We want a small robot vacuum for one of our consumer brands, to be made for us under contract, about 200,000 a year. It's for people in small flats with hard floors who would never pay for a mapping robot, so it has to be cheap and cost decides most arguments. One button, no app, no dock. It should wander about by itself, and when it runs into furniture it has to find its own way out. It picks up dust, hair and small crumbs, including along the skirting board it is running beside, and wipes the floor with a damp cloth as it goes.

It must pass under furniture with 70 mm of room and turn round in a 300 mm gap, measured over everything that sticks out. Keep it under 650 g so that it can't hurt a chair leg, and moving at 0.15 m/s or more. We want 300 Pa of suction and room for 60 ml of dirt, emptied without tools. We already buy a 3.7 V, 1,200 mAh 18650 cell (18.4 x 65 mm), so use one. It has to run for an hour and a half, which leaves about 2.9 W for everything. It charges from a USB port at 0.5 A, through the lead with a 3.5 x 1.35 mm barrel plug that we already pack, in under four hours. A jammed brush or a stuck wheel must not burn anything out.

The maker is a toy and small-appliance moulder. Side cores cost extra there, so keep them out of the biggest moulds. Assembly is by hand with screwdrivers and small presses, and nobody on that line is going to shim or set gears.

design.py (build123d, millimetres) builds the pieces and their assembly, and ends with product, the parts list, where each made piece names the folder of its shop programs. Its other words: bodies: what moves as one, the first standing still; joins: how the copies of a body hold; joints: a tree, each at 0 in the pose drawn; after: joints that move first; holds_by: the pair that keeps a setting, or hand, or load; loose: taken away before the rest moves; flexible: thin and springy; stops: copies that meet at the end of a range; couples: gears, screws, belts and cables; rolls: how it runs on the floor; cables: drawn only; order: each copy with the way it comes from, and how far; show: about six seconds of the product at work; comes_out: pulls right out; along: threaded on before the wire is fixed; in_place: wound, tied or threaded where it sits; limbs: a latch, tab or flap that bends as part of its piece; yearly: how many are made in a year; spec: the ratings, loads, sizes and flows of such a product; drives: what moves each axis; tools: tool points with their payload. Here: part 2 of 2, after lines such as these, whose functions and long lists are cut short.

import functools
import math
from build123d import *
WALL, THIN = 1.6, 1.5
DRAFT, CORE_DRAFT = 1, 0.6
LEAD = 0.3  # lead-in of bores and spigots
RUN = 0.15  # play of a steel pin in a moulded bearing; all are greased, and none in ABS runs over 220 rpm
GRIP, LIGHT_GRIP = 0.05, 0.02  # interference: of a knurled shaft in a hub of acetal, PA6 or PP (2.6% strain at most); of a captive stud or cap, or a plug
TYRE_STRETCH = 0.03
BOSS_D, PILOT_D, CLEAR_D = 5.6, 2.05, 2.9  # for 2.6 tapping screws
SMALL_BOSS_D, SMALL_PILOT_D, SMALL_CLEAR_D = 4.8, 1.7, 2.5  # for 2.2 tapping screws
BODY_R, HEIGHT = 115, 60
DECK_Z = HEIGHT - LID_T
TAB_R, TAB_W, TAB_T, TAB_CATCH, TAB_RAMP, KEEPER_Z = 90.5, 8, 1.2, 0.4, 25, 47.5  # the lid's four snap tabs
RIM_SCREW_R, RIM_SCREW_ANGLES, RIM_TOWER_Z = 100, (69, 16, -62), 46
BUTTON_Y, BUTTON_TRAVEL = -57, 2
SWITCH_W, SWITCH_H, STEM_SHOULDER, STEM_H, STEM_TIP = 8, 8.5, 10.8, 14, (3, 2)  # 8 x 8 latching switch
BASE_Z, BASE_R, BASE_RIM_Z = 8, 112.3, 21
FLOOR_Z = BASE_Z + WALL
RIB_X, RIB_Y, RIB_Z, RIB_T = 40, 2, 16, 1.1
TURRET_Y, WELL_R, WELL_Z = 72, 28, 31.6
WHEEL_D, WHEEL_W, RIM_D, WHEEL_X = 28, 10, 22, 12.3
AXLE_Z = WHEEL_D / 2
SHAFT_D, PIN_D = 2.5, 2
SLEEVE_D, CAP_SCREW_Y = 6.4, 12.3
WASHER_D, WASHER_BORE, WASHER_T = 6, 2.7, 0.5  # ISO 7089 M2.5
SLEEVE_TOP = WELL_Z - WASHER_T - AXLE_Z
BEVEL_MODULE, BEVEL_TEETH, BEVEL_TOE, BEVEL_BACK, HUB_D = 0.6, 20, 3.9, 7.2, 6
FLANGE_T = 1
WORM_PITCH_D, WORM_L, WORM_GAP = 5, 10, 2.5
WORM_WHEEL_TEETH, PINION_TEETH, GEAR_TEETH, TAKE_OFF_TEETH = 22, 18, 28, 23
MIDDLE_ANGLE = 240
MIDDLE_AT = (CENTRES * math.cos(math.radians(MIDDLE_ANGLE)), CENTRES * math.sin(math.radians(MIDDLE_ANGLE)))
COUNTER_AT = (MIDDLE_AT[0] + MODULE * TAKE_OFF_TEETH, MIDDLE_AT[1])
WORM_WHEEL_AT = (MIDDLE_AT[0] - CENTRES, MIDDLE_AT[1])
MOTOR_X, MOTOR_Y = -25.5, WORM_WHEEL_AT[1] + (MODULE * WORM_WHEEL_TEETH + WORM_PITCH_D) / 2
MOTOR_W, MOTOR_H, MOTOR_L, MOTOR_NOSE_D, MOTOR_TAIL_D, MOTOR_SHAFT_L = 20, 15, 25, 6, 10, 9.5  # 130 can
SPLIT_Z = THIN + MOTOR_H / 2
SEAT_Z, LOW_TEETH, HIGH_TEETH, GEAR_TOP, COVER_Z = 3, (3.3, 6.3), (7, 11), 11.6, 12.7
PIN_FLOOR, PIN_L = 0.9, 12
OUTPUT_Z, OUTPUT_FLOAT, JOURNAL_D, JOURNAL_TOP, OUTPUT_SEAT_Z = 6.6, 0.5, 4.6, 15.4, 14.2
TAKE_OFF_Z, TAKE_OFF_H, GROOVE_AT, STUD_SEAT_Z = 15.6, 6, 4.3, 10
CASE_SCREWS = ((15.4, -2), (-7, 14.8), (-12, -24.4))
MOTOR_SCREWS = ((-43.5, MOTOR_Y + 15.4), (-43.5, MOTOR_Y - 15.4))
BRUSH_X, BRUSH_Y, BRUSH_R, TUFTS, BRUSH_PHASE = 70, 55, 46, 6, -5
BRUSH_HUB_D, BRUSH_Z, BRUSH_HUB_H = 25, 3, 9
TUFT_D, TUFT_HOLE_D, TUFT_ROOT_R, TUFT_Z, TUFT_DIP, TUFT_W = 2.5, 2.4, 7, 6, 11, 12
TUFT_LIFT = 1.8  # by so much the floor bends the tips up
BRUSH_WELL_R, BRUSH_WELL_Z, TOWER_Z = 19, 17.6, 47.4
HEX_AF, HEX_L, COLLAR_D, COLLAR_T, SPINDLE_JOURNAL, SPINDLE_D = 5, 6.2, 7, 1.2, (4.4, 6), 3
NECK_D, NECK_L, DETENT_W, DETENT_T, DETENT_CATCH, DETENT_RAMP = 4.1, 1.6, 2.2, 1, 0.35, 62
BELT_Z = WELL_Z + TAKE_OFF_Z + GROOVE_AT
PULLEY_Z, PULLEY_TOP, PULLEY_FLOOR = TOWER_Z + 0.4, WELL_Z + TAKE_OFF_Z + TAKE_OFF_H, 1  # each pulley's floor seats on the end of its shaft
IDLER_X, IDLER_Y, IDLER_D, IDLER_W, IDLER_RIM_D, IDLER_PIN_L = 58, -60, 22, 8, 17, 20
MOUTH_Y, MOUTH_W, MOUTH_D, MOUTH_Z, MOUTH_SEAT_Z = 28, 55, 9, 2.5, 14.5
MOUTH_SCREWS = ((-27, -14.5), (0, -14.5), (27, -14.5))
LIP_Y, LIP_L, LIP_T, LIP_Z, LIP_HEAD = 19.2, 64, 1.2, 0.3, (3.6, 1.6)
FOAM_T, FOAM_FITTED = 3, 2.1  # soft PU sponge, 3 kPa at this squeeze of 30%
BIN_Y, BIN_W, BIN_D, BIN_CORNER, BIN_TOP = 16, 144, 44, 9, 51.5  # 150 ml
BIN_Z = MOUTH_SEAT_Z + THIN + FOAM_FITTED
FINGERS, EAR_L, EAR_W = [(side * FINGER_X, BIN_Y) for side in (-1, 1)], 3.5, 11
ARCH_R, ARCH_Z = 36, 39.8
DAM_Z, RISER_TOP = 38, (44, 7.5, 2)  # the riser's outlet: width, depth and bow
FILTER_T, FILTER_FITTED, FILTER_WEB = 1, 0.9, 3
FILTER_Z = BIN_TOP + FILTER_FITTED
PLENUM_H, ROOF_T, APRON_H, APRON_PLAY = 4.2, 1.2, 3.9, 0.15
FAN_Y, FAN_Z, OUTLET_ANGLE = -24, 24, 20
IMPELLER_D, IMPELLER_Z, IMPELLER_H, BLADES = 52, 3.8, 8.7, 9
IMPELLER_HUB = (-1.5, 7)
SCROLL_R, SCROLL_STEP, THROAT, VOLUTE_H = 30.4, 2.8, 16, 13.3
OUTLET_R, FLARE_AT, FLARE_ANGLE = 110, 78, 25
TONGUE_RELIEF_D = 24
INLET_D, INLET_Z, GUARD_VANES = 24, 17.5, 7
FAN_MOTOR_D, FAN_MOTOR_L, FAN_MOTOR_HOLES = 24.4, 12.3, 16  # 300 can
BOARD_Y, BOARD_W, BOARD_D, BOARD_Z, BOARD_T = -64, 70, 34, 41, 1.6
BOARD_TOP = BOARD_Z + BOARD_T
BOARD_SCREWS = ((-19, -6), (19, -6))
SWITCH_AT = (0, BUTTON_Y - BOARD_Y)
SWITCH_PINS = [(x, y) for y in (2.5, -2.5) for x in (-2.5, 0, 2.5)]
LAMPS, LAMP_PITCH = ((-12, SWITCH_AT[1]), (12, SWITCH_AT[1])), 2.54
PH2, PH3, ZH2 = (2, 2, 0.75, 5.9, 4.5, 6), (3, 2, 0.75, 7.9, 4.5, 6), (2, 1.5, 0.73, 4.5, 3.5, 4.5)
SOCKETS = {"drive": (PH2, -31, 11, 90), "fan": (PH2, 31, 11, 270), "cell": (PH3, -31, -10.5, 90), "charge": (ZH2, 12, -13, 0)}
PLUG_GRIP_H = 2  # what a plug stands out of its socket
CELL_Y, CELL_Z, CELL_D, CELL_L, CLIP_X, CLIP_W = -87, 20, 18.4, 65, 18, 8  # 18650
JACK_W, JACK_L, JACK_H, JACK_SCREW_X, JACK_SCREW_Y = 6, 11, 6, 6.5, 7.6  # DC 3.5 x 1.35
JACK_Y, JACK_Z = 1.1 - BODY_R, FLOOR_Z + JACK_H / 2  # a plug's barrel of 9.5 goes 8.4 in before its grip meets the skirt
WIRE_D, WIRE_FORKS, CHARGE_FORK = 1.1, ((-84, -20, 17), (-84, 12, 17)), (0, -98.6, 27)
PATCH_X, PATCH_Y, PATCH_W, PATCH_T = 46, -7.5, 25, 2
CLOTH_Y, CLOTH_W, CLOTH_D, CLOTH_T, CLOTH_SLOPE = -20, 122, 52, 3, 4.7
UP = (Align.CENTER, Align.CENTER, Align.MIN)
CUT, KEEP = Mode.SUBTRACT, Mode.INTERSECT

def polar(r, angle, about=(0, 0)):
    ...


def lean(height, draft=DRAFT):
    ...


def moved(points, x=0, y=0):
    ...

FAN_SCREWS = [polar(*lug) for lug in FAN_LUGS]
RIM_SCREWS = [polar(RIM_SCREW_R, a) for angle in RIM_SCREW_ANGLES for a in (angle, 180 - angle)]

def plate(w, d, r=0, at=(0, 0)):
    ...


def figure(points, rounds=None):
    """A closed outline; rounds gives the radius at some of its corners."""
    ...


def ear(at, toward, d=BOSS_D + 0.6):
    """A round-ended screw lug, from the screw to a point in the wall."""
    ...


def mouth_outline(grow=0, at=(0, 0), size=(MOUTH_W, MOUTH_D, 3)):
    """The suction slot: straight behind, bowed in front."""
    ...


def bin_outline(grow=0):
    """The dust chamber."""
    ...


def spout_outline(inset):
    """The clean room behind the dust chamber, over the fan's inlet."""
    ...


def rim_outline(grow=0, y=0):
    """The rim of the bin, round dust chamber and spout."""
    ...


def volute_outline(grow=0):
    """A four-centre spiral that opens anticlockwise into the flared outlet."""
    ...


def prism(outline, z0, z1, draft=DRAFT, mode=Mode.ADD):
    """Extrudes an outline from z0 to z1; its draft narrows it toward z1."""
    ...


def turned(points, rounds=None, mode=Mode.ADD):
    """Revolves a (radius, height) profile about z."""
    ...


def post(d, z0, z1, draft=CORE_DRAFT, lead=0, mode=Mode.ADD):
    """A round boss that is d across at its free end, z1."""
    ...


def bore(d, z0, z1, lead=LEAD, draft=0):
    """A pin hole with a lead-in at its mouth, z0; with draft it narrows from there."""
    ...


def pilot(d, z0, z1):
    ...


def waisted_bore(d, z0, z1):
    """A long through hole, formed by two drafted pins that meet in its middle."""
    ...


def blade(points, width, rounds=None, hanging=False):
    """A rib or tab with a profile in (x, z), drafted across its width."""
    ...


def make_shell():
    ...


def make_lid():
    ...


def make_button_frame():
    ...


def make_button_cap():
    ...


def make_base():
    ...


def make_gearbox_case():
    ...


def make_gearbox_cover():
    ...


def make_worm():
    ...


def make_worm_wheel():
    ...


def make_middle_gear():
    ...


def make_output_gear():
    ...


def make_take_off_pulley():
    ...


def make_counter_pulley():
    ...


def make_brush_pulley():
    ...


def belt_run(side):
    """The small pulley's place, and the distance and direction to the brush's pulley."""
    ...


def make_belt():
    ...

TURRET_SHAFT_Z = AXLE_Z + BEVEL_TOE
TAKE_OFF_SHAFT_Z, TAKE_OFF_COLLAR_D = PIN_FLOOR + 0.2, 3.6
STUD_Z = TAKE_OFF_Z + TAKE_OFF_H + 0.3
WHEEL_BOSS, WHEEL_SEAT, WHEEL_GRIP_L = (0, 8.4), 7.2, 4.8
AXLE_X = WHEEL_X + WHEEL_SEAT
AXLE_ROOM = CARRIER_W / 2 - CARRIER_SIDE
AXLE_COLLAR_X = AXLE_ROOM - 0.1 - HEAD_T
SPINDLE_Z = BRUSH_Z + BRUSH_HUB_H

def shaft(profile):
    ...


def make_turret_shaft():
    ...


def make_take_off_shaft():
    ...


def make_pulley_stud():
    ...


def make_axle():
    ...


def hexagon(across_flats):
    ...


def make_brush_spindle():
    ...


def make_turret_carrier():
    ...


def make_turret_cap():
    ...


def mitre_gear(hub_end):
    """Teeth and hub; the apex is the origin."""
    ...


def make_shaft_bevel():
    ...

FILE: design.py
@functools.cache
def make_axle_bevel():
    end, seat = 0.2 - AXLE_ROOM, BEVEL_TOE - 2
    with BuildPart() as p:
        add(mitre_gear(AXLE_COLLAR_X))
        # It seats on the axle's collar; collar and spacer fill the carrier from wall to wall, which sets the mesh and 0.3 of end float
        post(SHAFT_D + 2.3, BEVEL_TOE, end)
        bore(SHAFT_D - GRIP, AXLE_COLLAR_X, seat)
        bore(SHAFT_D + 0.4, end, seat, 0.1, CORE_DRAFT)
    return p.part


def wheel(rim_d, width, boss, hub_d):
    """A webbed rim with a flange that the tyre stops on; z = 0 is the flange's outer face."""
    r, top = rim_d / 2, FLANGE_T + width
    web, hub = (top - 1.4) / 2, hub_d / 2
    turned([(0, boss[0]), (hub, boss[0]), (hub + 0.1, web), (r - 1.5, web), (r - 1.4, 0), (r + 1, 0), (r + 1, FLANGE_T), (r, FLANGE_T), (r - lean(width - 0.5, CORE_DRAFT), top - 0.5), (r - 0.5, top),
            (r - 1.4, top), (r - 1.5, web + 1.4), (hub + 0.1, web + 1.4), (hub, boss[1]), (0, boss[1])])


def tyre(d, rim_d, width, treads):
    r, seat = d / 2, rim_d * (1 - TYRE_STRETCH) / 2
    with BuildPart() as p:
        with BuildSketch(Plane.XZ) as s:
            with BuildLine():
                Polyline((r - 0.5, width), (seat - lean(width, CORE_DRAFT), width), (seat, 0), (r - 0.5, 0))
                ThreePointArc((r - 0.5, 0), (r, width / 2), (r - 0.5, width))
            make_face()
            fillet(s.vertices().sort_by(Axis.X)[-2:], 1.2)
        revolve(axis=Axis.Z)
        with PolarLocations(r, treads, 180 / treads):
            prism(plate(1.4, 0.9), 0, width, 0, CUT)
    return p.part


IDLER_BOSS = (-1, FLANGE_T + IDLER_W + 1)


@functools.cache
def make_drive_wheel():
    with BuildPart() as p:
        wheel(RIM_D, WHEEL_W, WHEEL_BOSS, 5.6)
        # A blind bore behind a guiding mouth: seated on the axle's end, the wheel stands 0.8 off the carrier
        pilot(SHAFT_D + 0.3, 0, WHEEL_SEAT - WHEEL_GRIP_L)
        bore(SHAFT_D - GRIP, WHEEL_SEAT - WHEEL_GRIP_L, WHEEL_SEAT, 0.12)
    return p.part


@functools.cache
def make_idler_wheel():
    with BuildPart() as p:
        wheel(IDLER_RIM_D, IDLER_W, IDLER_BOSS, 5.4)
        waisted_bore(PIN_D + RUN, *IDLER_BOSS)
    return p.part


@functools.cache
def make_drive_tyre():
    return tyre(WHEEL_D, RIM_D, WHEEL_W, 32)


@functools.cache
def make_idler_tyre():
    return tyre(IDLER_D, IDLER_RIM_D, IDLER_W, 24)


# ---- Brushes
def tuft_places():
    """Each tuft's root in the hub; its z points along the bristles."""
    z = TUFT_Z - BRUSH_Z + lean(BRUSH_HUB_D / 2 - TUFT_ROOT_R, TUFT_DIP)
    return [Rot(0, 0, k * 360 / TUFTS) * Pos(TUFT_ROOT_R, 0, z) * Rot(0, 90 + TUFT_DIP, 0) for k in range(TUFTS)]


HUB_FLOOR, DETENT_R = 0.7 + WALL, HEX_AF / 2 + 0.1
DETENT_Z = BRUSH_HUB_H - NECK_L + 0.03
DETENT_FACE = [(HEX_AF / 2 - DETENT_CATCH, DETENT_Z + lean(DETENT_CATCH + 0.05, 90 - DETENT_RAMP)), (DETENT_R - 0.05, DETENT_Z), (DETENT_R, HUB_FLOOR)]


@functools.cache
def make_brush_hub(drilled=True):
    r, floor = BRUSH_HUB_D / 2, HUB_FLOOR
    with BuildPart() as p:
        turned([(0, 0.7), (r - 4.5, 0.7), (r - 3.5, 0), (r - 0.15, 0), (r, BRUSH_HUB_H), (r - 1.6, BRUSH_HUB_H), (r - 1.75, floor), (4.3, floor), (4.2, BRUSH_HUB_H), (0, BRUSH_HUB_H)], {3: 1.2})
        # A rib for each tuft, and the socket for the spindle's hexagon
        with PolarLocations(0, TUFTS):
            prism(plate(r - TUFT_ROOT_R + 0.4, 4.1, 0, ((r + TUFT_ROOT_R) / 2 - 1.2, 0)), floor, 6.2)
        prism(hexagon(HEX_AF + 2 * RUN), BRUSH_HUB_H, floor, CORE_DRAFT, CUT)
        prism(hexagon(HEX_AF + 2 * RUN + 2 * LEAD), BRUSH_HUB_H, BRUSH_HUB_H - 0.5, 45, CUT)
        # Two fingers catch in the spindle's neck and let go at about 8 N, each over a window for its barb
        prism(plate(DETENT_W + 1.4, 9.6), BRUSH_HUB_H, floor, CORE_DRAFT, CUT)
        with PolarLocations(0, 2, 90):
            top, back = BRUSH_HUB_H - 0.2, DETENT_R + DETENT_T
            add(blade([(back + 0.05, floor), (back - 0.05, top), (DETENT_R + 0.1, top), (DETENT_FACE[0][0], top - 0.7), *DETENT_FACE], DETENT_W))
            prism(plate(1, DETENT_W + 0.4, 0, (DETENT_R - 0.5, 0)), 0, floor, 0, CUT)
        if drilled:
            with Locations(*tuft_places()):
                Cylinder(TUFT_HOLE_D / 2, r - TUFT_ROOT_R + 1, align=UP, mode=CUT)
    return p.part


@functools.cache
def make_tuft():
    root, length = BRUSH_HUB_D / 2 - TUFT_ROOT_R + 0.5, (BRUSH_R - TUFT_ROOT_R - lean(TUFT_LIFT, TUFT_DIP)) / math.cos(math.radians(TUFT_DIP))
    with BuildPart() as p:
        Cylinder(TUFT_D / 2, root, align=UP)
        bundles = []
        for row, count in ((-1, 4), (0, 5), (1, 4)):
            for k in range(count):
                across = (k - (count - 1) / 2) / 2
                start = Vector(row * 0.5, across * 0.98, root - 0.2)
                way = Vector(row * 0.72 - TUFT_LIFT, across * (TUFT_W - 1.3) / 2, length) - start
                bundles.append(Solid.make_cone(0.22, 0.62, length - root, Plane(start, z_dir=way)))
        add(bundles)
    return p.part


# ---- Mouth, bin and filter
@functools.cache
def make_mouth():
    tip, lip = MOUTH_Z - MOUTH_SEAT_Z, LIP_Y - MOUTH_Y
    with BuildPart() as p:
        prism(plate(LIP_L + 4, 27, 3, (0, -4.5)), 0, THIN, 0)
        prism(mouth_outline(THIN + 0.1), 0, tip, CORE_DRAFT)
        prism(mouth_outline(0.1), THIN, tip, CORE_DRAFT, CUT)
        # The rib that squeezes the lip's head onto the base
        prism(plate(LIP_L, 1.3, 0, (0, lip)), 0, FLOOR_Z + LIP_HEAD[1] - 0.2 - MOUTH_SEAT_Z, CORE_DRAFT)
        with Locations(*MOUTH_SCREWS):
            bore(SMALL_CLEAR_D, THIN, 0)
    return p.part


def lip_section():
    """A blade under a head; the head's underside is at 0."""
    (w, h), t, tip = LIP_HEAD, LIP_T / 2, LIP_Z - FLOOR_Z
    return [(-t + 0.2, tip), (t - 0.2, tip), (t, tip + 3), (t, 0), (w / 2, 0), (w / 2, h), (-w / 2, h), (-w / 2, 0), (-t, 0), (-t, tip + 3)]


@functools.cache
def make_scraper_lip():
    with BuildPart() as p:
        extrude(Plane.YZ * figure(lip_section()), LIP_L / 2, both=True)
    return p.part


@functools.cache
def make_mouth_gasket():
    with BuildPart() as p:
        prism(mouth_outline(3.6), 0, FOAM_T, 0)
        prism(mouth_outline(0.3), 0, FOAM_T, 0, CUT)
    return p.part


@functools.cache
def make_bin():
    """With its filter frame it is a closed box whose only openings lie on the mouth's gasket and the fan's; the well and the lid carry no suction."""
    top, dam, spout = BIN_TOP - BIN_Z, DAM_Z - BIN_Z, FAN_Z + INLET_Z + FOAM_FITTED - BIN_Z
    slot, fan = (0, MOUTH_Y - BIN_Y), (0, FAN_Y - BIN_Y)
    with BuildPart() as p:
        prism(rim_outline(), top, spout)
        prism(bin_outline(-lean(top - spout)), spout, 0)
        # An ear over each finger recess
        prism(plate(BIN_W + 2 * EAR_L, EAR_W, 2), top - THIN, top, 0)
        with BuildPart(mode=CUT):
            prism(bin_outline(-THIN), top, THIN)
            with Locations(fan):
                post(2 * (ARCH_R + THIN), 0, ARCH_Z - BIN_Z + THIN, DRAFT, mode=CUT)
        prism(spout_outline(THIN), top, spout + THIN, mode=CUT)
        # The riser narrows from the mouth's 440 mm2 to 300, so the fan's 1.6 l/s speed up from 3.6 to 5.3 m/s: what the mouth lifts goes over its edge and can't fall back
        loft([Plane.XY.offset(THIN) * mouth_outline(THIN, slot), Plane.XY.offset(dam) * mouth_outline(THIN - 0.2, slot, RISER_TOP)], ruled=True)
        loft([Plane.XY * mouth_outline(0.1, slot), Plane.XY.offset(dam) * mouth_outline(0, slot, RISER_TOP)], ruled=True, mode=CUT)
        # The arch that clears the fan, and the outlet over its inlet
        with Locations(fan):
            post(2 * ARCH_R, 0, ARCH_Z - BIN_Z, DRAFT, mode=CUT)
            bore(INLET_D, spout + THIN, spout)
    return p.part


@functools.cache
def make_filter_frame():
    """A closed hood that leads the air from the felt to the spout; its outline fits the bin one way only."""
    top, apron, slot = PLENUM_H + ROOF_T, APRON_PLAY + ROOF_T, MOUTH_Y - BIN_Y
    with BuildPart() as p:
        prism(rim_outline(), ROOF_T, top)
        prism(rim_outline(apron), 0, ROOF_T, 0)
        prism(rim_outline(-THIN), 0, PLENUM_H, mode=CUT)
        # The apron that fits over the bin's rim, notched for its ears
        with BuildPart():
            prism(rim_outline(apron), 0, -APRON_H)
            prism(rim_outline(APRON_PLAY + lean(APRON_H)), -APRON_H, 0, mode=CUT)
            prism(plate(2 * BIN_W, EAR_W + 0.8), -APRON_H, 0, mode=CUT)
        # A shut cell over the riser, which draws no air and so serves as a baffle
        w, d = RISER_TOP[0] + 4, BIN_D / 2 - slot + RISER_TOP[1] / 2 + 1
        with BuildPart():
            prism(plate(w + 2 * RIB_T, d + RIB_T, 0, (0, (BIN_D - 1 - d - RIB_T) / 2)), PLENUM_H, 0, CORE_DRAFT)
            prism(plate(w - 0.2, d + 2, 0, (0, (BIN_D + 1 - d) / 2)), PLENUM_H, 0, -CORE_DRAFT, CUT)
        # Ribs that back the felt, and a comb that presses it on the wall between dust chamber and spout
        with GridLocations(BIN_W - 46, BIN_D / 3, 2, 2):
            prism(plate(30, RIB_T), PLENUM_H, 0, CORE_DRAFT)
        with Locations((0, THIN / 2 - BIN_D / 2)), GridLocations(8, 0, 6, 1):
            prism(plate(RIB_T, 9), PLENUM_H, 0, CORE_DRAFT)
        # Pads that the lid bears on, close to its side tabs and in line with the gaskets' 2 N
        with Locations((0, -6.5)), GridLocations(BIN_W - 10, 0, 2, 1):
            prism(plate(2, 12, 0.6), top, DECK_Z - FILTER_Z, 10)
    return p.part


@functools.cache
def make_filter():
    """Its border lies between the frame and the bin's rim, and is their gasket."""
    with BuildPart() as p:
        prism(rim_outline(), 0, FILTER_T, 0)
        prism(spout_outline(FILTER_WEB), 0, FILTER_T, 0, CUT)
    return p.part


# ---- Fan
def fan_ears(z0, z1):
    for x, y in FAN_SCREWS:
        way = math.degrees(math.atan2(-y, -x)) if x < FLARE_AT else OUTLET_ANGLE + 90
        prism(ear((x, y), polar(4.6, way, (x, y))), z0, z1, 0)


def trim_outlet(top):
    with Locations((0, -FAN_Y)):
        post(2 * OUTLET_R, -3, top, DRAFT, mode=KEEP)


@functools.cache
def make_volute_floor():
    r = FAN_MOTOR_D / 2
    with BuildPart() as p:
        prism(volute_outline(-0.15), THIN, THIN + 1.2, 5)
        prism(volute_outline(-1.3), THIN + 1.2, THIN, 0, CUT)
        # The lip that locates the hood stops short of the tongue, where the impeller's rim dips at full speed
        with Locations((IMPELLER_D / 2, 0)):
            post(TONGUE_RELIEF_D, THIN + 1.2, THIN, DRAFT, mode=CUT)
        prism(volute_outline(THIN), 0, THIN, 0)
        fan_ears(0, THIN)
        trim_outlet(INLET_Z)
        # Collar and holes for the motor, whose closed back hangs 2.1 over the base; the fan draws its air from above
        turned([(r + 0.1, 0), (r + 0.15, -2.5), (r + 0.6, -3), (r + 1.4, -3), (r + 1.5, 0)])
        bore(6.6, 0, THIN)
        with GridLocations(FAN_MOTOR_HOLES, 0, 2, 1):
            bore(2.3, THIN, 0, 0.2)
        with Locations(*FAN_SCREWS):
            bore(CLEAR_D, THIN, 0)
    return p.part


@functools.cache
def make_volute_hood():
    top, r = VOLUTE_H + THIN, INLET_D / 2
    with BuildPart() as p:
        prism(volute_outline(THIN), THIN, top)
        fan_ears(THIN, 2 * THIN)
        prism(volute_outline(0), THIN, VOLUTE_H, mode=CUT)
        trim_outlet(INLET_Z)
        # Inlet, with its spiral guard
        turned([(0, top), (r + 5.4, top), (r + 3.4, INLET_Z), (0, INLET_Z)])
        turned([(0, VOLUTE_H), (r + 3.6, VOLUTE_H), (r + 2, INLET_Z - THIN), (0, INLET_Z - THIN)], mode=CUT)
        with BuildSketch(Plane.XY.offset(INLET_Z - THIN)):
            Circle(r)
            Circle(3, mode=CUT)
            with PolarLocations(0, GUARD_VANES):
                add(vane(2.4, r + 0.5, 75, 1.1, 2.2), mode=CUT)
        extrude(amount=THIN, mode=CUT)
        with Locations(*FAN_SCREWS):
            bore(CLEAR_D, 2 * THIN, THIN)
        # Pads beside the switch, which take a push on the button from the board into the volute's wall
        with GridLocations(14, 0, 2, 1), Locations((0, BUTTON_Y - 2 - FAN_Y)):
            post(2.2, top, BOARD_Z - FAN_Z, DRAFT)
    return p.part


def vane(r0, r1, sweep, thickness, bow):
    """A curved blade that trails clockwise from r0 out to r1."""
    with BuildSketch() as s:
        with BuildLine(mode=Mode.PRIVATE) as line:
            SagittaArc(polar(r0, 0), polar(r1, -sweep), bow)
        SlotArc(line.edge(), thickness)
    return s.sketch


@functools.cache
def make_impeller():
    r, disc, (low, high) = IMPELLER_D / 2, 1.2, IMPELLER_HUB
    with BuildPart() as p:
        turned([(0, low), (2.6, low), (2.65, 0), (r, 0), (r - 0.05, disc), (4.5, disc), (2.7, disc + 1.5), (2.6, high), (0, high)])
        with PolarLocations(0, BLADES):
            prism(vane(INLET_D / 2 - 1, r - 1, 42, 1.3, 2.2), disc, IMPELLER_H)
        # A blind bore: the hub is pressed on until it seats on the end of the motor's shaft
        seat = MOTOR_SHAFT_L - IMPELLER_Z
        pilot(PIN_D + 0.3, low, seat - 3)
        bore(PIN_D - GRIP, seat - 3, seat, 0.12)
    return p.part


@functools.cache
def make_fan_gasket():
    with BuildPart() as p:
        Cylinder(INLET_D / 2 + 3, FOAM_T, align=UP)
        Cylinder(INLET_D / 2 - 0.2, FOAM_T, align=UP, mode=CUT)
    return p.part


@functools.cache
def make_mop_cloth():
    with BuildPart() as p:
        prism(plate(CLOTH_W, CLOTH_D, 4), 0, CLOTH_T, 0)
    return p.part


# ---- Board
def socket_pins(kind, x, y, angle):
    pins, pitch = kind[:2]
    return [polar((k - (pins - 1) / 2) * pitch, angle, (x, y)) for k in range(pins)]


@functools.cache
def make_board():
    with BuildPart() as p:
        with BuildSketch():
            RectangleRounded(BOARD_W, BOARD_D, 2)
            with Locations(*BOARD_SCREWS):
                Circle(CLEAR_D / 2, mode=CUT)
            with Locations(*moved(SWITCH_PINS, *SWITCH_AT), *[(x, y + side * LAMP_PITCH / 2) for x, y in LAMPS for side in (-1, 1)]):
                Circle(0.45, mode=CUT)
            for kind, *place in SOCKETS.values():
                with Locations(*socket_pins(kind, *place)):
                    Circle(kind[2] / 2, mode=CUT)
        extrude(amount=BOARD_T)
    return p.part


# ---- Bought parts
TERMINAL = (-4.5, 6)  # of the drive motor, in its end face


def make_drive_motor():
    with BuildPart() as p:
        with BuildSketch():
            Circle(MOTOR_W / 2)
            Rectangle(MOTOR_H, MOTOR_W, mode=KEEP)
        extrude(amount=-MOTOR_L)
        post(MOTOR_NOSE_D, 0, 1.6, 0)
        post(MOTOR_TAIL_D, -MOTOR_L, -MOTOR_L - 2, 0)
        with Locations((TERMINAL[0], -TERMINAL[1]), TERMINAL):
            prism(plate(0.4, 2), -MOTOR_L, -MOTOR_L - 3, 0)
        post(PIN_D + 0.06, 1.6, -MOTOR_L, 0, mode=CUT)
    return p.part


def make_drive_rotor():
    return shaft([(0, 0.1 - MOTOR_L), (PIN_D / 2, 0.1 - MOTOR_L), (PIN_D / 2, MOTOR_SHAFT_L - 0.2), (PIN_D / 2 - 0.2, MOTOR_SHAFT_L), (0, MOTOR_SHAFT_L)])


def make_capacitor():
    """A ceramic disc whose legs lie on the motor's terminals."""
    with BuildPart() as p:
        with Locations((0, 0, 5)):
            Cylinder(2.5, 2, rotation=(90, 0, 0))
        for side in (-1, 1):
            extrude(Plane.XZ * figure([(side * x, z) for x, z in ((1, 4), (1, 1.6), (TERMINAL[1] - 0.25, 1), (TERMINAL[1] - 0.25, 0), (TERMINAL[1] + 0.25, 0), (TERMINAL[1] + 0.25, 1.4), (1.5, 2), (1.5, 4))]), 0.25, both=True)
    return p.part


FAN_TERMINALS = [polar(FAN_MOTOR_D / 2 + 1.5, a) for a in (-52, -38)]


def make_fan_motor():
    with BuildPart() as p:
        post(FAN_MOTOR_D, -FAN_MOTOR_L, 0, 0, lead=0.5)
        post(6.4, 0, 1, 0)
        with Locations(Rot(0, 0, -52), Rot(0, 0, -38)):
            prism(plate(3, 1.6, 0, (FAN_MOTOR_D / 2 + 1, 0)), 1.6 - FAN_MOTOR_L, 2 - FAN_MOTOR_L, 0)
        post(PIN_D + 0.06, 1, 1 - FAN_MOTOR_L, 0, mode=CUT)
        with GridLocations(FAN_MOTOR_HOLES, 0, 2, 1):
            post(2, 0, -3.2, 0, mode=CUT)
    return p.part


def make_fan_rotor():
    return shaft([(0, 1.1 - FAN_MOTOR_L), (PIN_D / 2, 1.1 - FAN_MOTOR_L), (PIN_D / 2, MOTOR_SHAFT_L - 0.2), (PIN_D / 2 - 0.2, MOTOR_SHAFT_L), (0, MOTOR_SHAFT_L)])


def make_cell():
    with BuildPart() as p:
        Cylinder(CELL_D / 2, CELL_L)
        fillet(p.edges().filter_by(GeomType.CIRCLE), 0.6)
    return p.part


STEM_W, STEM_FOOT = 4.2, 4.5


def make_switch():
    with BuildPart() as p:
        Box(SWITCH_W, SWITCH_W, SWITCH_H, align=UP)
        prism(plate(STEM_W + 0.1, STEM_W + 0.1), SWITCH_H, STEM_FOOT - BUTTON_TRAVEL, 0, CUT)
        with Locations(*SWITCH_PINS):
            post(0.6, 0, -3, 0)
    return p.part


def make_switch_stem():
    with BuildPart() as p:
        prism(plate(STEM_W, STEM_W), STEM_FOOT, STEM_SHOULDER, 0)
        prism(plate(*STEM_TIP), STEM_SHOULDER, STEM_H, 0)
    return p.part


def make_lamp():
    with BuildPart() as p:
        turned([(0, 0), (1.9, 0), (1.9, 1), (1.5, 1), (1.5, 5.2), (0, 5.2)], {4: 1.4})
        with GridLocations(0, LAMP_PITCH, 1, 2):
            post(0.5, 0, -3, 0)
    return p.part


def make_socket(kind):
    pins, pitch, _, w, d, h = kind
    with BuildPart() as p:
        prism(plate(w, d, 0, (0, -0.5)), 0, h, 0)
        prism(plate(w - 1, d - 1, 0, (0, -0.5)), h, 1.2, 0, CUT)
        prism(plate(1.4, 1, 0, (0, d / 2 - 0.8)), h, 1.8, 0, CUT)
        with GridLocations(pitch, 0, pins, 1):
            post(0.5, 0, -3, 0)
    return p.part


def make_plug(kind):
    w, d, h = kind[3:]
    with BuildPart() as p:
        prism(plate(w - 1 + LIGHT_GRIP, d - 1 + LIGHT_GRIP, 0, (0, -0.5)), 1.2, h + 0.8, 0)
        prism(plate(w - 0.1, d - 0.1, 0, (0, -0.5)), h + 0.8, h + PLUG_GRIP_H, 0)
        prism(plate(1.2, 0.5, 0, (0, d / 2 - 0.8)), 2.2, h + 0.8, 0)
    return p.part


def make_jack():
    """Its mouth is the origin, and the plug goes in along +y."""
    with BuildPart() as p:
        prism(plate(JACK_W, JACK_L, 0, (0, JACK_L / 2)), -JACK_H / 2, JACK_H / 2, 0)
        prism(plate(2 * JACK_SCREW_X + 5, 5, 2.4, (0, JACK_SCREW_Y)), JACK_H / 2, JACK_H / 2 + 1.2, 0)
        with Locations((-JACK_SCREW_X, JACK_SCREW_Y), (JACK_SCREW_X, JACK_SCREW_Y)):
            post(SMALL_CLEAR_D, JACK_H / 2, JACK_H, 0, mode=CUT)
        with BuildSketch(Plane.XZ):
            Circle(1.9)
            Circle(0.65, mode=CUT)
        extrude(amount=-9, mode=CUT)
        with GridLocations(3, 0, 2, 1):
            prism(plate(1.4, 0.4, 0, (0, JACK_L - 0.4)), JACK_H / 2, JACK_H / 2 + 2.5, 0)
    return p.part


def make_hook_patch():
    with BuildPart() as p:
        Box(PATCH_W, PATCH_W, PATCH_T, align=UP)
    return p.part


def make_washer():
    with BuildPart() as p:
        Cylinder(WASHER_D / 2, WASHER_T, align=UP)
        Cylinder(WASHER_BORE / 2, WASHER_T, align=UP, mode=CUT)
    return p.part


def make_dowel(length):
    return shaft([(0, 0), (PIN_D / 2 - 0.2, 0), (PIN_D / 2, 0.2), (PIN_D / 2, length - 0.2), (PIN_D / 2 - 0.2, length), (0, length)])


def make_screw(d, length, head_d, head_h, point=True):
    tip = [(0.1 * d, -length), (d / 2, 0.8 * d - length)] if point else [(0.38 * d, -length), (d / 2, 0.12 * d - length)]
    with BuildPart() as p:
        turned([(0, -length), *tip, (d / 2, 0), (head_d / 2, 0), (head_d / 2, 0.55 * head_h), (head_d / 3, head_h), (0, head_h)])
        with PolarLocations(0, 2, angular_range=180):
            prism(plate(0.55 * head_d, 0.22 * d), head_h, 0.4 * head_h, 0, CUT)
    return p.part


# ---- Places
ALONG_X, FLIP = Rot(0, 90, 0), Rot(180, 0, 0)
TURRET, GEARBOX, FAN, BOARD = Pos(0, TURRET_Y, AXLE_Z), Pos(0, TURRET_Y, WELL_Z), Pos(0, FAN_Y, FAN_Z), Pos(0, BOARD_Y, BOARD_TOP)
MOTOR = GEARBOX * Pos(MOTOR_X, MOTOR_Y, SPLIT_Z) * ALONG_X
SIDES = (1, -1)  # right, left
BRUSHES = [Pos(side * BRUSH_X, BRUSH_Y) * Rot(0, 0, side * BRUSH_PHASE) for side in SIDES]
IDLERS = [Pos(side * IDLER_X, IDLER_Y, IDLER_D / 2) * Rot(0, side * 90, 0) for side in SIDES]
WHEELS = [TURRET * Rot(0, side * 90, 0) * Pos(0, 0, WHEEL_X) for side in SIDES]
PLUGS = {name: BOARD * Pos(x, y) * Rot(0, 0, angle) for name, (_, x, y, angle) in SOCKETS.items()}
WORM_WHEEL_TURN = 90
MIDDLE_TURN = 180 + 180 / GEAR_TEETH - WORM_WHEEL_TURN * PINION_TEETH / GEAR_TEETH
OUTPUT_TURN = MIDDLE_ANGLE + 180 / GEAR_TEETH - (MIDDLE_TURN - MIDDLE_ANGLE + 180) * PINION_TEETH / GEAR_TEETH

if __name__ == "__main__":
    screw, long_screw = make_screw(2.6, 8, 4.9, 2.16), make_screw(2.6, 10, 4.9, 2.16)
    small_screw, motor_screw = make_screw(2.2, 6.5, 4.2, 1.83), make_screw(2, 4, 4, 1.6, False)

    idler_pin, lamp, socket, plug, patch = make_dowel(IDLER_PIN_L), make_lamp(), make_socket(PH2), make_plug(PH2), make_hook_patch()
    assembly = Compound(children=[
        Pos(0, 0, 0) * make_base(),  # Base-1
        Pos(0, 0, 0) * make_shell(),  # Shell-1
        Pos(0, 0, DECK_Z) * make_lid(),  # Lid-1
        Pos(0, BUTTON_Y, HEIGHT) * make_button_frame(),  # Button frame-1
        Pos(0, BUTTON_Y, HEIGHT) * make_button_cap(),  # Button cap-1
        GEARBOX * make_gearbox_case(),  # Gearbox case-1
        GEARBOX * make_gearbox_cover(),  # Gearbox cover-1
        MOTOR * make_drive_motor(),  # Drive motor-1
        MOTOR * make_drive_rotor(),  # Drive rotor-1
        GEARBOX * Pos(MOTOR_X - MOTOR_L - 1.5, MOTOR_Y, SPLIT_Z - TERMINAL[0] + 0.2) * Rot(0, 0, 90) * make_capacitor(),  # Capacitor-1
        MOTOR * Pos(0, 0, WORM_GAP) * Rot(0, 0, -90) * make_worm(),  # Worm-1
        GEARBOX * Pos(*WORM_WHEEL_AT, PIN_FLOOR) * make_dowel(PIN_L),  # Gear pin-1
        GEARBOX * Pos(*WORM_WHEEL_AT, SEAT_Z + 0.1) * Rot(0, 0, WORM_WHEEL_TURN) * make_worm_wheel(),  # Worm wheel-1
        GEARBOX * Pos(*MIDDLE_AT, SEAT_Z + 0.1) * Rot(0, 0, MIDDLE_TURN) * make_middle_gear(),  # Middle gear-1
        GEARBOX * Pos(*MIDDLE_AT, TAKE_OFF_SHAFT_Z) * make_take_off_shaft(),  # Take-off shaft-1
        GEARBOX * Pos(0, 0, OUTPUT_Z) * Rot(0, 0, OUTPUT_TURN) * make_output_gear(),  # Output gear-1
        GEARBOX * Pos(*MIDDLE_AT, TAKE_OFF_Z) * make_take_off_pulley(),  # Take-off pulley-1
        GEARBOX * Pos(*COUNTER_AT, TAKE_OFF_Z) * Rot(0, 0, 180 + 180 / TAKE_OFF_TEETH) * make_counter_pulley(),  # Counter pulley-1
        GEARBOX * Pos(*COUNTER_AT, STUD_Z) * FLIP * make_pulley_stud(),  # Pulley stud-1
        *[Pos(*belt_run(side)[0], BELT_Z) * Rot(0, 0, belt_run(side)[2]) * make_belt() for side in SIDES],  # Belt
        *[place * Pos(0, 0, PULLEY_Z) * make_brush_pulley() for place in BRUSHES],  # Brush pulley
        *[place * Pos(0, 0, SPINDLE_Z) * make_brush_spindle() for place in BRUSHES],  # Brush spindle
        *[place * Pos(0, 0, BRUSH_Z) * make_brush_hub() for place in BRUSHES],  # Brush hub
        *[place * Pos(0, 0, BRUSH_Z) * root * make_tuft() for place in BRUSHES for root in tuft_places()],  # Bristle tuft
        TURRET * make_turret_carrier(),  # Turret carrier-1
        TURRET * Pos(0, 0, SLEEVE_TOP) * make_washer(),  # Thrust washer-1
        TURRET * make_turret_cap(),  # Turret cap-1
        Pos(0, TURRET_Y, TURRET_SHAFT_Z) * make_turret_shaft(),  # Turret shaft-1
        TURRET * make_shaft_bevel(),  # Shaft bevel-1
        TURRET * ALONG_X * Rot(0, 0, 180 / BEVEL_TEETH) * make_axle_bevel(),  # Axle bevel-1
        TURRET * Pos(-AXLE_X, 0, 0) * ALONG_X * make_axle(),  # Axle-1
        *[place * make_drive_wheel() for place in WHEELS],  # Drive wheel
        *[place * Pos(0, 0, FLANGE_T) * make_drive_tyre() for place in WHEELS],  # Drive tyre
        *[place * Pos(0, 0, -IDLER_PIN_L / 2) * idler_pin for place in IDLERS],  # Idler pin
        *[place * Pos(0, 0, -sum(IDLER_BOSS) / 2) * make_idler_wheel() for place in IDLERS],  # Idler wheel
        *[place * Pos(0, 0, FLANGE_T - sum(IDLER_BOSS) / 2) * make_idler_tyre() for place in IDLERS],  # Idler tyre
        Pos(0, MOUTH_Y, MOUTH_SEAT_Z) * make_mouth(),  # Mouth-1
        Pos(0, LIP_Y, FLOOR_Z) * make_scraper_lip(),  # Scraper lip-1
        Pos(0, MOUTH_Y, MOUTH_SEAT_Z + THIN) * make_mouth_gasket(),  # Mouth gasket-1
        Pos(0, BIN_Y, BIN_Z) * make_bin(),  # Bin-1
        Pos(0, BIN_Y, FILTER_Z) * make_filter_frame(),  # Filter frame-1
        Pos(0, BIN_Y, FILTER_Z - FILTER_T) * make_filter(),  # Filter-1
        FAN * make_volute_floor(),  # Volute floor-1
        FAN * make_volute_hood(),  # Volute hood-1
        FAN * make_fan_motor(),  # Fan motor-1
        FAN * make_fan_rotor(),  # Fan rotor-1
        FAN * Pos(0, 0, IMPELLER_Z) * make_impeller(),  # Impeller-1
        FAN * Pos(0, 0, INLET_Z) * make_fan_gasket(),  # Fan gasket-1
        Pos(0, BOARD_Y, BOARD_Z) * make_board(),  # Board-1
        BOARD * Pos(*SWITCH_AT) * make_switch(),  # Power switch-1
        BOARD * Pos(*SWITCH_AT) * make_switch_stem(),  # Switch stem-1
        *[BOARD * Pos(*at) * lamp for at in LAMPS],  # Lamp
        *[PLUGS[name] * socket for name in ("drive", "fan")],  # Socket
        *[PLUGS[name] * plug for name in ("drive", "fan")],  # Plug
        PLUGS["cell"] * make_socket(PH3),  # Cell socket-1
        PLUGS["cell"] * make_plug(PH3),  # Cell plug-1
        PLUGS["charge"] * make_socket(ZH2),  # Charge socket-1
        PLUGS["charge"] * make_plug(ZH2),  # Charge plug-1
        Pos(0, CELL_Y, CELL_Z) * ALONG_X * make_cell(),  # Cell-1
        Pos(0, JACK_Y, JACK_Z) * make_jack(),  # Charging jack-1
        *[Pos(side * PATCH_X, PATCH_Y, BASE_Z - PATCH_T) * patch for side in SIDES],  # Hook patch
        Pos(0, CLOTH_Y - CLOTH_D / 2, 0) * Rot(CLOTH_SLOPE, 0, 0) * Pos(0, CLOTH_D / 2, 0) * make_mop_cloth(),  # Mop cloth-1
        *[Pos(*at, RIM_TOWER_Z - WALL) * FLIP * screw for at in RIM_SCREWS],  # Rim screw
        *[GEARBOX * Pos(*at, SPLIT_Z + THIN) * long_screw for at in CASE_SCREWS + MOTOR_SCREWS],  # Gearbox screw
        *[TURRET * Pos(0, side * CAP_SCREW_Y, -WALL) * FLIP * screw for side in SIDES],  # Turret screw
        *[FAN * Pos(*at, 2 * THIN) * long_screw for at in FAN_SCREWS],  # Fan screw
        *[BOARD * Pos(*at) * screw for at in BOARD_SCREWS],  # Board screw
        *[Pos(x, MOUTH_Y + y, MOUTH_SEAT_Z + THIN) * small_screw for x, y in MOUTH_SCREWS],  # Mouth screw
        *[Pos(side * JACK_SCREW_X, JACK_Y + JACK_SCREW_Y, FLOOR_Z + JACK_H + 1.2) * small_screw for side in SIDES],  # Jack screw
        *[FAN * Pos(side * FAN_MOTOR_HOLES / 2, 0, THIN) * motor_screw for side in SIDES],  # Motor screw
    ])


def copies(name, count, first=1):
    return [f"{name}-{k}" for k in range(first, first + count)]


def made(name, material, finish, **more):
    return {name: {"folder": name.lower().replace(" ", "_").replace("-", "_"), "material": material, "finish": finish, **more}}


def hinge(name, on, moves, at, axis):
    return {"name": name, "type": "hinge", "on": on, "moves": moves, "at": list(at), "axis": list(axis)}


def put(names, way=(0, 0, 1), travel=60):
    return {"put": [names] if isinstance(names, str) else names, "from": list(way), "travel": travel}


def plug_top(socket):
    return BOARD_TOP + SOCKETS[socket][0][-1] + PLUG_GRIP_H


def lead(socket, way_points, ends, last):
    """The red, black and (on the cell) white wire from a plug on the board; each way point has the offset from one wire to the next."""
    pins, wires = moved(socket_pins(*SOCKETS[socket]), y=BOARD_Y), []
    for k, (pin, end, way, colour) in enumerate(zip(pins, ends, last, ("red plastic", "black plastic", "white plastic"))):
        points = [Vector(*pin, plug_top(socket)), *(Vector(at) + Vector(apart) * (k - (len(pins) - 1) / 2) for at, apart in way_points), Vector(end)]
        ways = [Vector(0, 0, 1), *(((b - a).normalized() + (c - b).normalized()).normalized() for a, b, c in zip(points, points[1:], points[2:])), Vector(way).normalized()]
        wires.append({"d": WIRE_D, "finish": colour, "through": [["frame", list(p), list(w)] for p, w in zip(points, ways)]})
    return wires


BLACK, WHITE, NATURAL, STEEL = "black plastic", "white plastic", "#f1efe6 plastic", "cold-heading steel C10C"
DRIVE_MOTOR, FAN_MOTOR, SWITCH = "brushed DC motor 130, 3.7 V 1 W, 7500 rpm, knurled shaft", "brushed DC motor 300, 3.7 V 1.8 W, 12000 rpm, knurled shaft", "latching push switch 8 x 8, two poles, 30 V 1 A each"
X, Y, Z, DOWN, LEFT = (1, 0, 0), (0, 1, 0), (0, 0, 1), (0, 0, -1), (-1, 0, 0)
STAGE = GEAR_TEETH / PINION_TEETH  # two of these after the worm give 53 to 1: 141 rpm at the wheels, 0.2 m/s
TERMINAL_AT = (MOTOR_X - MOTOR_L - 3, TURRET_Y + MOTOR_Y, WELL_Z + SPLIT_Z - TERMINAL[0])
TAB_BEND = 2.4
ARC_H = 4.2
SOCKET_COPIES, PLUG_COPIES = ([*copies(name.capitalize(), 2), f"Cell {name}-1", f"Charge {name}-1"] for name in ("socket", "plug"))

product = {
    "name": "ES23 bump-and-go robot vacuum",
    "yearly": 200000,
    "pieces": {
        **made("Base", "ABS", BLACK), **made("Shell", "ABS", WHITE), **made("Lid", "ABS", WHITE),
        **made("Button frame", "PC", "#12294f plastic"), **made("Button cap", "ABS", WHITE),
        **made("Gearbox case", "ABS", BLACK), **made("Gearbox cover", "ABS", BLACK),
        **made("Worm", "acetal (POM)", NATURAL), **made("Worm wheel", "PA6", NATURAL), **made("Middle gear", "acetal (POM)", NATURAL), **made("Output gear", "PA6", NATURAL),
        **made("Take-off pulley", "acetal (POM)", NATURAL), **made("Counter pulley", "PA6", NATURAL), **made("Brush pulley", "acetal (POM)", BLACK),
        **made("Take-off shaft", STEEL, "nickel"), **made("Pulley stud", STEEL, "nickel"), **made("Turret shaft", STEEL, "nickel"), **made("Axle", STEEL, "nickel"), **made("Brush spindle", STEEL, "nickel"),
        **made("Brush hub", "PP", BLACK),
        **made("Turret carrier", "ABS", BLACK), **made("Turret cap", "ABS", BLACK), **made("Shaft bevel", "PA6", NATURAL), **made("Axle bevel", "acetal (POM)", NATURAL),
        **made("Drive wheel", "PP", BLACK), **made("Idler wheel", "ABS", BLACK),
        **made("Drive tyre", "TPE", "black rubber"), **made("Idler tyre", "TPE", "black rubber"),
        **made("Mouth", "ABS", "light grey plastic"), **made("Scraper lip", "TPE", "light grey plastic"), **made("Mouth gasket", "foam", "dark grey foam"), **made("Fan gasket", "foam", "dark grey foam"),
        **made("Bin", "ABS", "dark grey plastic"), **made("Filter frame", "ABS", BLACK), **made("Filter", "felt", "white felt"), **made("Mop cloth", "fabric", "white fabric"),
        **made("Volute floor", "ABS", BLACK), **made("Volute hood", "ABS", BLACK), **made("Impeller", "PA6", BLACK),
        **made("Board", "FR4", "green"),
        "Drive motor": {"bought": DRIVE_MOTOR, "finish": "zinc steel", "grams": 16},
        "Drive rotor": {"bought": DRIVE_MOTOR, "finish": "steel", "grams": 0.9},
        "Fan motor": {"bought": FAN_MOTOR, "finish": "zinc steel", "grams": 20,
                      "threads": [{"male": False, "d": 2, "pitch": 0.4, "from": [side * FAN_MOTOR_HOLES / 2, 0, 0], "to": [side * FAN_MOTOR_HOLES / 2, 0, -3.2]} for side in SIDES]},
        "Fan rotor": {"bought": FAN_MOTOR, "finish": "steel", "grams": 0.5},
        "Capacitor": {"bought": "ceramic disc capacitor 100 nF 50 V", "finish": "#c8752d plastic", "grams": 0.2},
        # Stretched 11%, a belt carries 9 mN m to its brush and slips when the brush jams
        "Belt": {"bought": "square rubber belt 1.2 x 1.2, 150 long", "material": "rubber", "finish": "light grey rubber", "grams": 0.3},
        "Bristle tuft": {"bought": "tuft of nylon filament 0.2 x 40", "material": "PA6", "finish": BLACK, "grams": 0.15, "flexible": True},
        "Gear pin": {"bought": "ISO2338 2x12"}, "Idler pin": {"bought": "ISO2338 2x20"}, "Thrust washer": {"bought": "ISO7089 M2.5"},
        "Power switch": {"bought": SWITCH, "finish": "grey plastic", "grams": 0.6}, "Switch stem": {"bought": SWITCH, "finish": WHITE, "grams": 0.2},
        "Lamp": {"bought": "blue LED lamp 3 mm, 3 V 5 mA", "finish": "#2f6bff plastic", "grams": 0.1},
        "Socket": {"bought": "JST B2B-PH-K socket, 2 A", "finish": WHITE, "grams": 0.2}, "Plug": {"bought": "JST PHR-2 keyed plug, 2 A", "finish": NATURAL, "grams": 0.2},
        "Cell socket": {"bought": "JST B3B-PH-K socket, 2 A", "finish": WHITE, "grams": 0.25}, "Cell plug": {"bought": "JST PHR-3 keyed plug, 2 A", "finish": NATURAL, "grams": 0.25},
        "Charge socket": {"bought": "JST B2B-ZR socket, 1 A", "finish": NATURAL, "grams": 0.1}, "Charge plug": {"bought": "JST ZHR-2 keyed plug, 1 A", "finish": NATURAL, "grams": 0.1},
        "Cell": {"bought": "lithium-ion cell 18650, 3.7 V 1200 mAh, with a 10k NTC thermistor under its sleeve and three leads", "finish": "#1668d8 plastic", "grams": 36},
        "Charging jack": {"bought": "DC jack 3.5 x 1.35 with ears, 5 V 1 A", "finish": BLACK, "grams": 1},
        "Hook patch": {"bought": "self-adhesive hook tape 25 x 25", "material": "PA6", "finish": WHITE, "grams": 0.4},
        **{name: {"bought": "TAPPING 2.6x8"} for name in ("Rim screw", "Turret screw", "Board screw")},
        **{name: {"bought": "TAPPING 2.6x10"} for name in ("Gearbox screw", "Fan screw")},
        **{name: {"bought": "TAPPING 2.2x6.5"} for name in ("Mouth screw", "Jack screw")},
        "Motor screw": {"bought": "ISO7045 M2x4"},  # bought with a locking patch
    },
    "bodies": {
        "frame": ["Base-1"],
        "turret": ["Turret carrier-1", "Thrust washer-1", "Turret cap-1", *copies("Turret screw", 2)],
        "axle": ["Axle-1", "Axle bevel-1", *copies("Drive wheel", 2), *copies("Drive tyre", 2)],
        "turret shaft": ["Turret shaft-1", "Shaft bevel-1", "Output gear-1"],
        "take-off": ["Take-off shaft-1", "Middle gear-1", "Take-off pulley-1"],
        "worm wheel": ["Worm wheel-1"],
        "drive rotor": ["Drive rotor-1", "Worm-1"],
        "counter pulley": ["Counter pulley-1"],
        "right brush": ["Brush spindle-1", "Brush pulley-1", "Brush hub-1", *copies("Bristle tuft", TUFTS)],
        "left brush": ["Brush spindle-2", "Brush pulley-2", "Brush hub-2", *copies("Bristle tuft", TUFTS, TUFTS + 1)],
        "right idler": ["Idler wheel-1", "Idler tyre-1"],
        "left idler": ["Idler wheel-2", "Idler tyre-2"],
        "fan": ["Fan rotor-1", "Impeller-1"],
        "button": ["Switch stem-1", "Button cap-1"],
        "lid": ["Lid-1"],
        "bin": ["Bin-1", "Filter frame-1", "Filter-1"],
        "mop": ["Mop cloth-1"],
    },
    "joins": [
        ["Button frame-1", "Shell-1", "snap"], ["Button cap-1", "Switch stem-1", "press"],
        ["Worm-1", "Drive rotor-1", "press"], ["Pulley stud-1", "Gearbox cover-1", "press"], ["Capacitor-1", "Drive motor-1", "solder"],
        ["Middle gear-1", "Take-off shaft-1", "press"], ["Take-off pulley-1", "Take-off shaft-1", "press"],
        ["Output gear-1", "Turret shaft-1", "press"], ["Shaft bevel-1", "Turret shaft-1", "press"],
        *[[part, "Axle-1", "press"] for part in ("Axle bevel-1", *copies("Drive wheel", 2))],
        *[[f"{a}-{k}", f"{b}-{k}", "press"] for k in (1, 2) for a, b in (("Drive tyre", "Drive wheel"), ("Idler tyre", "Idler wheel"), ("Brush pulley", "Brush spindle"))],
        *[[f"Brush hub-{k}", f"Brush spindle-{k}", "snap"] for k in (1, 2)],
        # Each tuft is folded round a wire anchor that bites into its hole
        *[[tuft, f"Brush hub-{k // TUFTS + 1}", "press"] for k, tuft in enumerate(copies("Bristle tuft", 2 * TUFTS))],
        *[[pin, "Base-1", "snap"] for pin in copies("Idler pin", 2)], ["Cell-1", "Base-1", "snap"],
        ["Impeller-1", "Fan rotor-1", "press"], ["Fan gasket-1", "Volute hood-1", "glue"], ["Mouth gasket-1", "Mouth-1", "glue"],
        ["Filter-1", "Filter frame-1", "glue"], ["Filter frame-1", "Bin-1", "rests"],  # suction and the lid keep the frame down
        *[[part, "Board-1", "solder"] for part in ("Power switch-1", *copies("Lamp", 2), *SOCKET_COPIES)],
        # The plugs hold by their makers' friction latches
        *[[plug, socket, "press"] for plug, socket in zip(PLUG_COPIES, SOCKET_COPIES)],
        *[[patch, "Base-1", "glue"] for patch in copies("Hook patch", 2)],
    ],
    "joints": [
        # The bevel pair is a differential. Both wheels are fast on the axle, so their grip keeps the turret's heading against the shaft's 5 mN m.
        # When the body is blocked one slips, at 14 mN m (1 N of pull), and the shaft takes the turret round until they find a free way.
        # The turret swivels on the shaft itself, so only the thrust washer drags on it: 2.3 N at radius 2.2, under 2 mN m even dry.
        hinge("turret shaft", "frame", "turret shaft", GEARBOX.position, Z),
        hinge("swivel", "turret shaft", "turret", TURRET.position, Z),
        hinge("axle", "turret", "axle", TURRET.position, LEFT),
        hinge("take-off", "frame", "take-off", (GEARBOX * Pos(*MIDDLE_AT, SPLIT_Z)).position, Z),
        hinge("worm wheel", "frame", "worm wheel", (GEARBOX * Pos(*WORM_WHEEL_AT, SPLIT_Z)).position, Z),
        hinge("drive rotor", "frame", "drive rotor", MOTOR.position, X),
        hinge("counter pulley", "frame", "counter pulley", (GEARBOX * Pos(*COUNTER_AT, TAKE_OFF_Z)).position, Z),
        hinge("right brush", "frame", "right brush", (BRUSH_X, BRUSH_Y, BRUSH_WELL_Z), Z),
        hinge("left brush", "frame", "left brush", (-BRUSH_X, BRUSH_Y, BRUSH_WELL_Z), Z),
        hinge("right idler", "frame", "right idler", IDLERS[0].position, LEFT),
        hinge("left idler", "frame", "left idler", IDLERS[1].position, LEFT),
        hinge("fan", "frame", "fan", FAN.position, Z),
        {"name": "button", "type": "slide", "on": "frame", "moves": "button", "at": [0, BUTTON_Y, HEIGHT], "axis": DOWN, "range": [0, BUTTON_TRAVEL], "holds_by": ["Switch stem-1", "Power switch-1"]},
        # Shut, the lid is held by its four tabs, about 2.5 N each, which let go one after another as a nail lifts its edge; it is in the hand only once all have
        {"name": "lid", "type": "slide", "on": "frame", "moves": "lid", "at": [0, 0, DECK_Z], "axis": Z, "range": [0, 70], "comes_out": True, "holds_by": "hand", "after": {f"tab {k + 1}": TAB_BEND for k in range(4)}},
        {"name": "bin", "type": "slide", "on": "frame", "moves": "bin", "at": [0, BIN_Y, BIN_TOP], "axis": Z, "range": [0, 45], "comes_out": True, "holds_by": "hand", "after": {**{f"tab {k + 1}": TAB_BEND for k in range(4)}, "lid": 70}},
        {"name": "mop", "type": "slide", "on": "frame", "moves": "mop", "at": [0, CLOTH_Y, BASE_Z - PATCH_T], "axis": DOWN, "range": [0, 10], "loose": True, "holds_by": ["Mop cloth-1", "Hook patch-1"]},
    ],
    "limbs": [{"name": f"tab {k + 1}", "of": "Lid-1", "box": [[c - 7 for c in polar(TAB_R, 90 * k)] + [-15], [c + 7 for c in polar(TAB_R, 90 * k)] + [-0.1]],
               "at": [*polar(TAB_R - TAB_T / 2, 90 * k), DECK_Z - 0.1], "axis": [*polar(1, 90 * k + 90), 0], "range": [0, TAB_BEND]} for k in range(4)],
    "stops": [{"joint": "button", "at": 0, "between": ["Button cap-1", "Button frame-1"]}, {"joint": "button", "at": BUTTON_TRAVEL, "between": ["Switch stem-1", "Power switch-1"]}],
    "couples": [
        {"follows": "axle", "drive": "swivel", "ratio": -1, "between": ["Axle bevel-1", "Shaft bevel-1"]},
        {"follows": "take-off", "drive": "turret shaft", "ratio": -STAGE, "between": ["Middle gear-1", "Output gear-1"]},
        {"follows": "worm wheel", "drive": "take-off", "ratio": -STAGE, "between": ["Worm wheel-1", "Middle gear-1"]},
        {"follows": "drive rotor", "drive": "worm wheel", "ratio": WORM_WHEEL_TEETH, "between": ["Worm-1", "Worm wheel-1"]},
        {"follows": "counter pulley", "drive": "take-off", "ratio": -1, "between": ["Counter pulley-1", "Take-off pulley-1"]},
        {"follows": "right brush", "drive": "counter pulley", "between": ["Brush pulley-1", "Counter pulley-1"], "belt": "Belt-1"},
        {"follows": "left brush", "drive": "take-off", "between": ["Brush pulley-2", "Take-off pulley-1"], "belt": "Belt-2"},
    ],
    "rolls": {"along": Y, "wheels": [["axle", "Drive tyre-1"], ["axle", "Drive tyre-2"], ["right idler", "Idler tyre-1"], ["left idler", "Idler tyre-2"]], "driven_by": "axle"},
    "drives": [
        # The motor's 0.6 mN m, 4 stalled, through 53 to 1 at 40%; running, the wheels and both brushes ask 9 mN m
        {"joint": "turret shaft", "by": ["Drive motor-1", "Drive rotor-1"], "rated": 0.013, "peak": 0.08, "speed": 845},
        {"joint": "fan", "by": ["Fan motor-1", "Fan rotor-1"], "rated": 0.00085, "peak": 0.0028, "speed": 72000},
    ],
    "tools": [{"on": "Bin-1", "at": [0, BIN_Y, ARCH_Z], "payload_kg": 0.05}],
    # Rails: 5 V 0.5 A from the charging jack, by the "charge" pair to J1 and the TP4056 charger, which feeds the cell 0.5 A, stops at 44 C by the cell's own thermistor, and lights the button's frame red, then green.
    # 3.7 V from the cell, by the three "cell" wires to BT1 and the resettable fuse F1 (holds 1.1 A); a DW01A and two FETs cut it at 3 A and at 2.4 V.
    # The latching switch SW1 is the stop: it feeds the controller U3, the drive motor (J3, "drive" pair, FET Q3, 0.27 A, 1.2 A stalled), the fan motor (J4, "fan" pair, FET Q4, 0.5 A, 1.5 A stalled) and both lamps.
    # SW1 closes with both FETs off; U3 then runs up the fan, and after it the drive, each over 1 s, so a start takes under 1.1 A.
    # U3 stops both motors until the button is worked again: after 0.5 s over 0.7 A in the drive's shunt or 0.8 A in the fan's, with the cell under 3.2 V, and when the charging lead is in.
    # Wires (26 AWG), the PH plugs and the switch's two closed poles bear 2 A; the peak is 1.8 A for that 0.5 s. The cell's plug and the jack's fit no other socket.
    # There are no other sensors, no brakes or encoders, and no wire crosses a joint.
    "cables": [
        *lead("drive", [((-35.5, -53, plug_top("drive") + ARC_H), (0, 2, 0)), ((-49, -53, 46), (0, 1.5, 0)), ((-72, -42, 30), (1, 1, 0)), *((Vector(at) + Z, (1.4, 0, 0)) for at in WIRE_FORKS),
                        ((-85, 40, 26), (1.4, 0, 0)), ((-81, 63, 38), (1.4, -0.6, 0)), ((-68, 71, 44), (0, -5, 0))],
              [(TERMINAL_AT[0], TERMINAL_AT[1] + side * TERMINAL[1], TERMINAL_AT[2]) for side in SIDES], (X, X)),
        *lead("fan", [((35.5, -53.5, plug_top("fan") + ARC_H), (0, -2, 0)), ((42, -58, 46), (0, -1.6, 0)), ((42, -63, 28), (0, -1.6, 0)), ((34, -59, 16), (-1, -1.2, 0)), ((22, -46, 13.5), (-1.4, -1.4, 0))],
              [(x, FAN_Y + y, FAN_Z + 1.8 - FAN_MOTOR_L) for x, y in FAN_TERMINALS[::-1]], [(-x, -y, 0) for x, y in FAN_TERMINALS[::-1]]),
        *lead("cell", [((-35.5, -74.5, plug_top("cell") + ARC_H), (0, 2, 0)), ((-40, -77, 46), (0, 1.6, 0)), ((-40, -83, 33), (0, 1.6, 0)), ((-38.5, -86.5, 26), (0, 1.5, 0))],
              [(-CELL_L / 2, CELL_Y + y, CELL_Z + 3) for y in (-1.5, 0, 1.5)], (X, X, X)),
        *lead("charge", [((12, -81, plug_top("charge") + ARC_H), (1.5, 0, 0)), ((11.5, -85, 46), (1.5, 0, 0)), ((6, -88, 36), (1.5, 0, 0)), ((1, -94, 31), (1.4, 0, 0)), (Vector(CHARGE_FORK) + Z, (1.4, 0, 0))],
              [(-side * 1.5, JACK_Y + JACK_L - 0.4, FLOOR_Z + JACK_H + 2.5) for side in SIDES], (DOWN, DOWN)),
    ],
    "order": [
        {"put": ["Base-1"]},
        *[step for k, side in zip((1, 2), SIDES) for step in (
            {"group": f"idler {k}", "steps": [{"put": [f"Idler wheel-{k}"]}, put(f"Idler tyre-{k}", (side, 0, 0), 15), put(f"Idler pin-{k}", X, 25)]}, put(f"@idler {k}", DOWN, 25))],
        # Turret and spindles stand on the pegs of a nest, which hold them up and back their presses while all else goes in from above
        {"group": "turret", "steps": [{"put": ["Turret shaft-1"]}, put("Shaft bevel-1", Z, 35), put("Turret carrier-1", Z, 35), put("Thrust washer-1", Z, 20)]}, put("@turret", DOWN, 45),
        put(copies("Brush spindle", 2), DOWN), put(copies("Brush pulley", 2)),
        put("Scraper lip-1"), put("Mouth-1"), put(copies("Mouth screw", 3)), put("Mouth gasket-1"),
        put("Gearbox case-1"), put("Gear pin-1"),
        {"group": "take-off", "steps": [{"put": ["Take-off shaft-1"]}, put("Middle gear-1", DOWN, 15)]}, put("@take-off"),
        put("Worm wheel-1"), put("Output gear-1"),
        {"group": "drive motor", "steps": [{"put": ["Drive motor-1", "Drive rotor-1"]}, put("Worm-1", X, 15), put("Capacitor-1", Z, 10)]}, put("@drive motor"),
        put("Gearbox cover-1"), put(copies("Gearbox screw", 5)), put("Take-off pulley-1"), put("Counter pulley-1"), put("Pulley stud-1"),
        {"put": copies("Belt", 2), "in_place": "wound"},  # endless belts, stretched over the pulleys' flanges
        {"group": "fan", "steps": [{"put": ["Volute floor-1"]}, put(["Fan motor-1", "Fan rotor-1"], DOWN, 20), put(copies("Motor screw", 2), Z, 15), put("Impeller-1", Z, 15), put("Volute hood-1", Z, 20), put("Fan gasket-1", Z, 10)]},
        put("@fan"), put(copies("Fan screw", 4)),
        put("Charging jack-1"), put(copies("Jack screw", 2)), put("Cell-1"),
        {"group": "board", "steps": [{"put": ["Board-1"]}, put(["Power switch-1", "Switch stem-1"], Z, 10), put([*copies("Lamp", 2), *SOCKET_COPIES], Z, 10)]},
        put("@board"), put(copies("Board screw", 2)), put(PLUG_COPIES, Z, 20), put("Button cap-1", Z, 20),
        {"group": "shell", "steps": [{"put": ["Shell-1"]}, put("Button frame-1", Z, 20)]}, put("@shell"), put(copies("Rim screw", 6), DOWN),
        *[{"group": f"wheel {k}", "steps": [{"put": [f"Drive wheel-{k}"]}, put(f"Drive tyre-{k}", (side, 0, 0), 15)]} for k, side in zip((1, 2), SIDES)],
        {"group": "axle", "steps": [{"put": ["Axle-1"]}, put("Axle bevel-1", LEFT, 35), put("@wheel 1", X, 15), put("@wheel 2", LEFT, 15)]}, put("@axle", DOWN, 30),
        put("Turret cap-1", DOWN, 20), put(copies("Turret screw", 2), DOWN, 25),
        put(copies("Hook patch", 2), DOWN, 15), put("Mop cloth-1", DOWN, 15),
        *[step for k, place in enumerate(BRUSHES) for step in (
            {"group": f"brush {k + 1}", "steps": [{"put": [f"Brush hub-{k + 1}"]},
                                                  *[put(tuft, Plane(place * root).z_dir, 10) for tuft, root in zip(copies("Bristle tuft", TUFTS, k * TUFTS + 1), tuft_places())]]},
            put(f"@brush {k + 1}", DOWN, 20))],
        put("Bin-1"), {"group": "filter", "steps": [{"put": ["Filter frame-1"]}, put("Filter-1", DOWN, 10)]}, put("@filter", Z, 20), put("Lid-1", Z, 20),
    ],
    "show": [
        {"move": {"button": BUTTON_TRAVEL}, "seconds": 0.4}, {"light": True, "seconds": 0.2},
        {"move": {"turret shaft": 900, "swivel": -900, "fan": 3600}, "seconds": 2, "steady": True},
        {"move": {"turret shaft": 1260, "fan": 5400}, "seconds": 1, "steady": True},
        {"move": {"turret shaft": 2160, "swivel": -1800, "fan": 9000}, "seconds": 2, "steady": True},
    ],
    "spec": {"size": [None, None, HEIGHT], "grams": 510, "volts": 3.7, "watts": 2.9, "run_hours": 1.5,
             "flows": [{"of": "air", "bar": 0.003, "in": [0, MOUTH_Y, MOUTH_Z + 2], "out": [OUTLET_R - 3, 0, FAN_Z + VOLUTE_H / 2]}]},
}
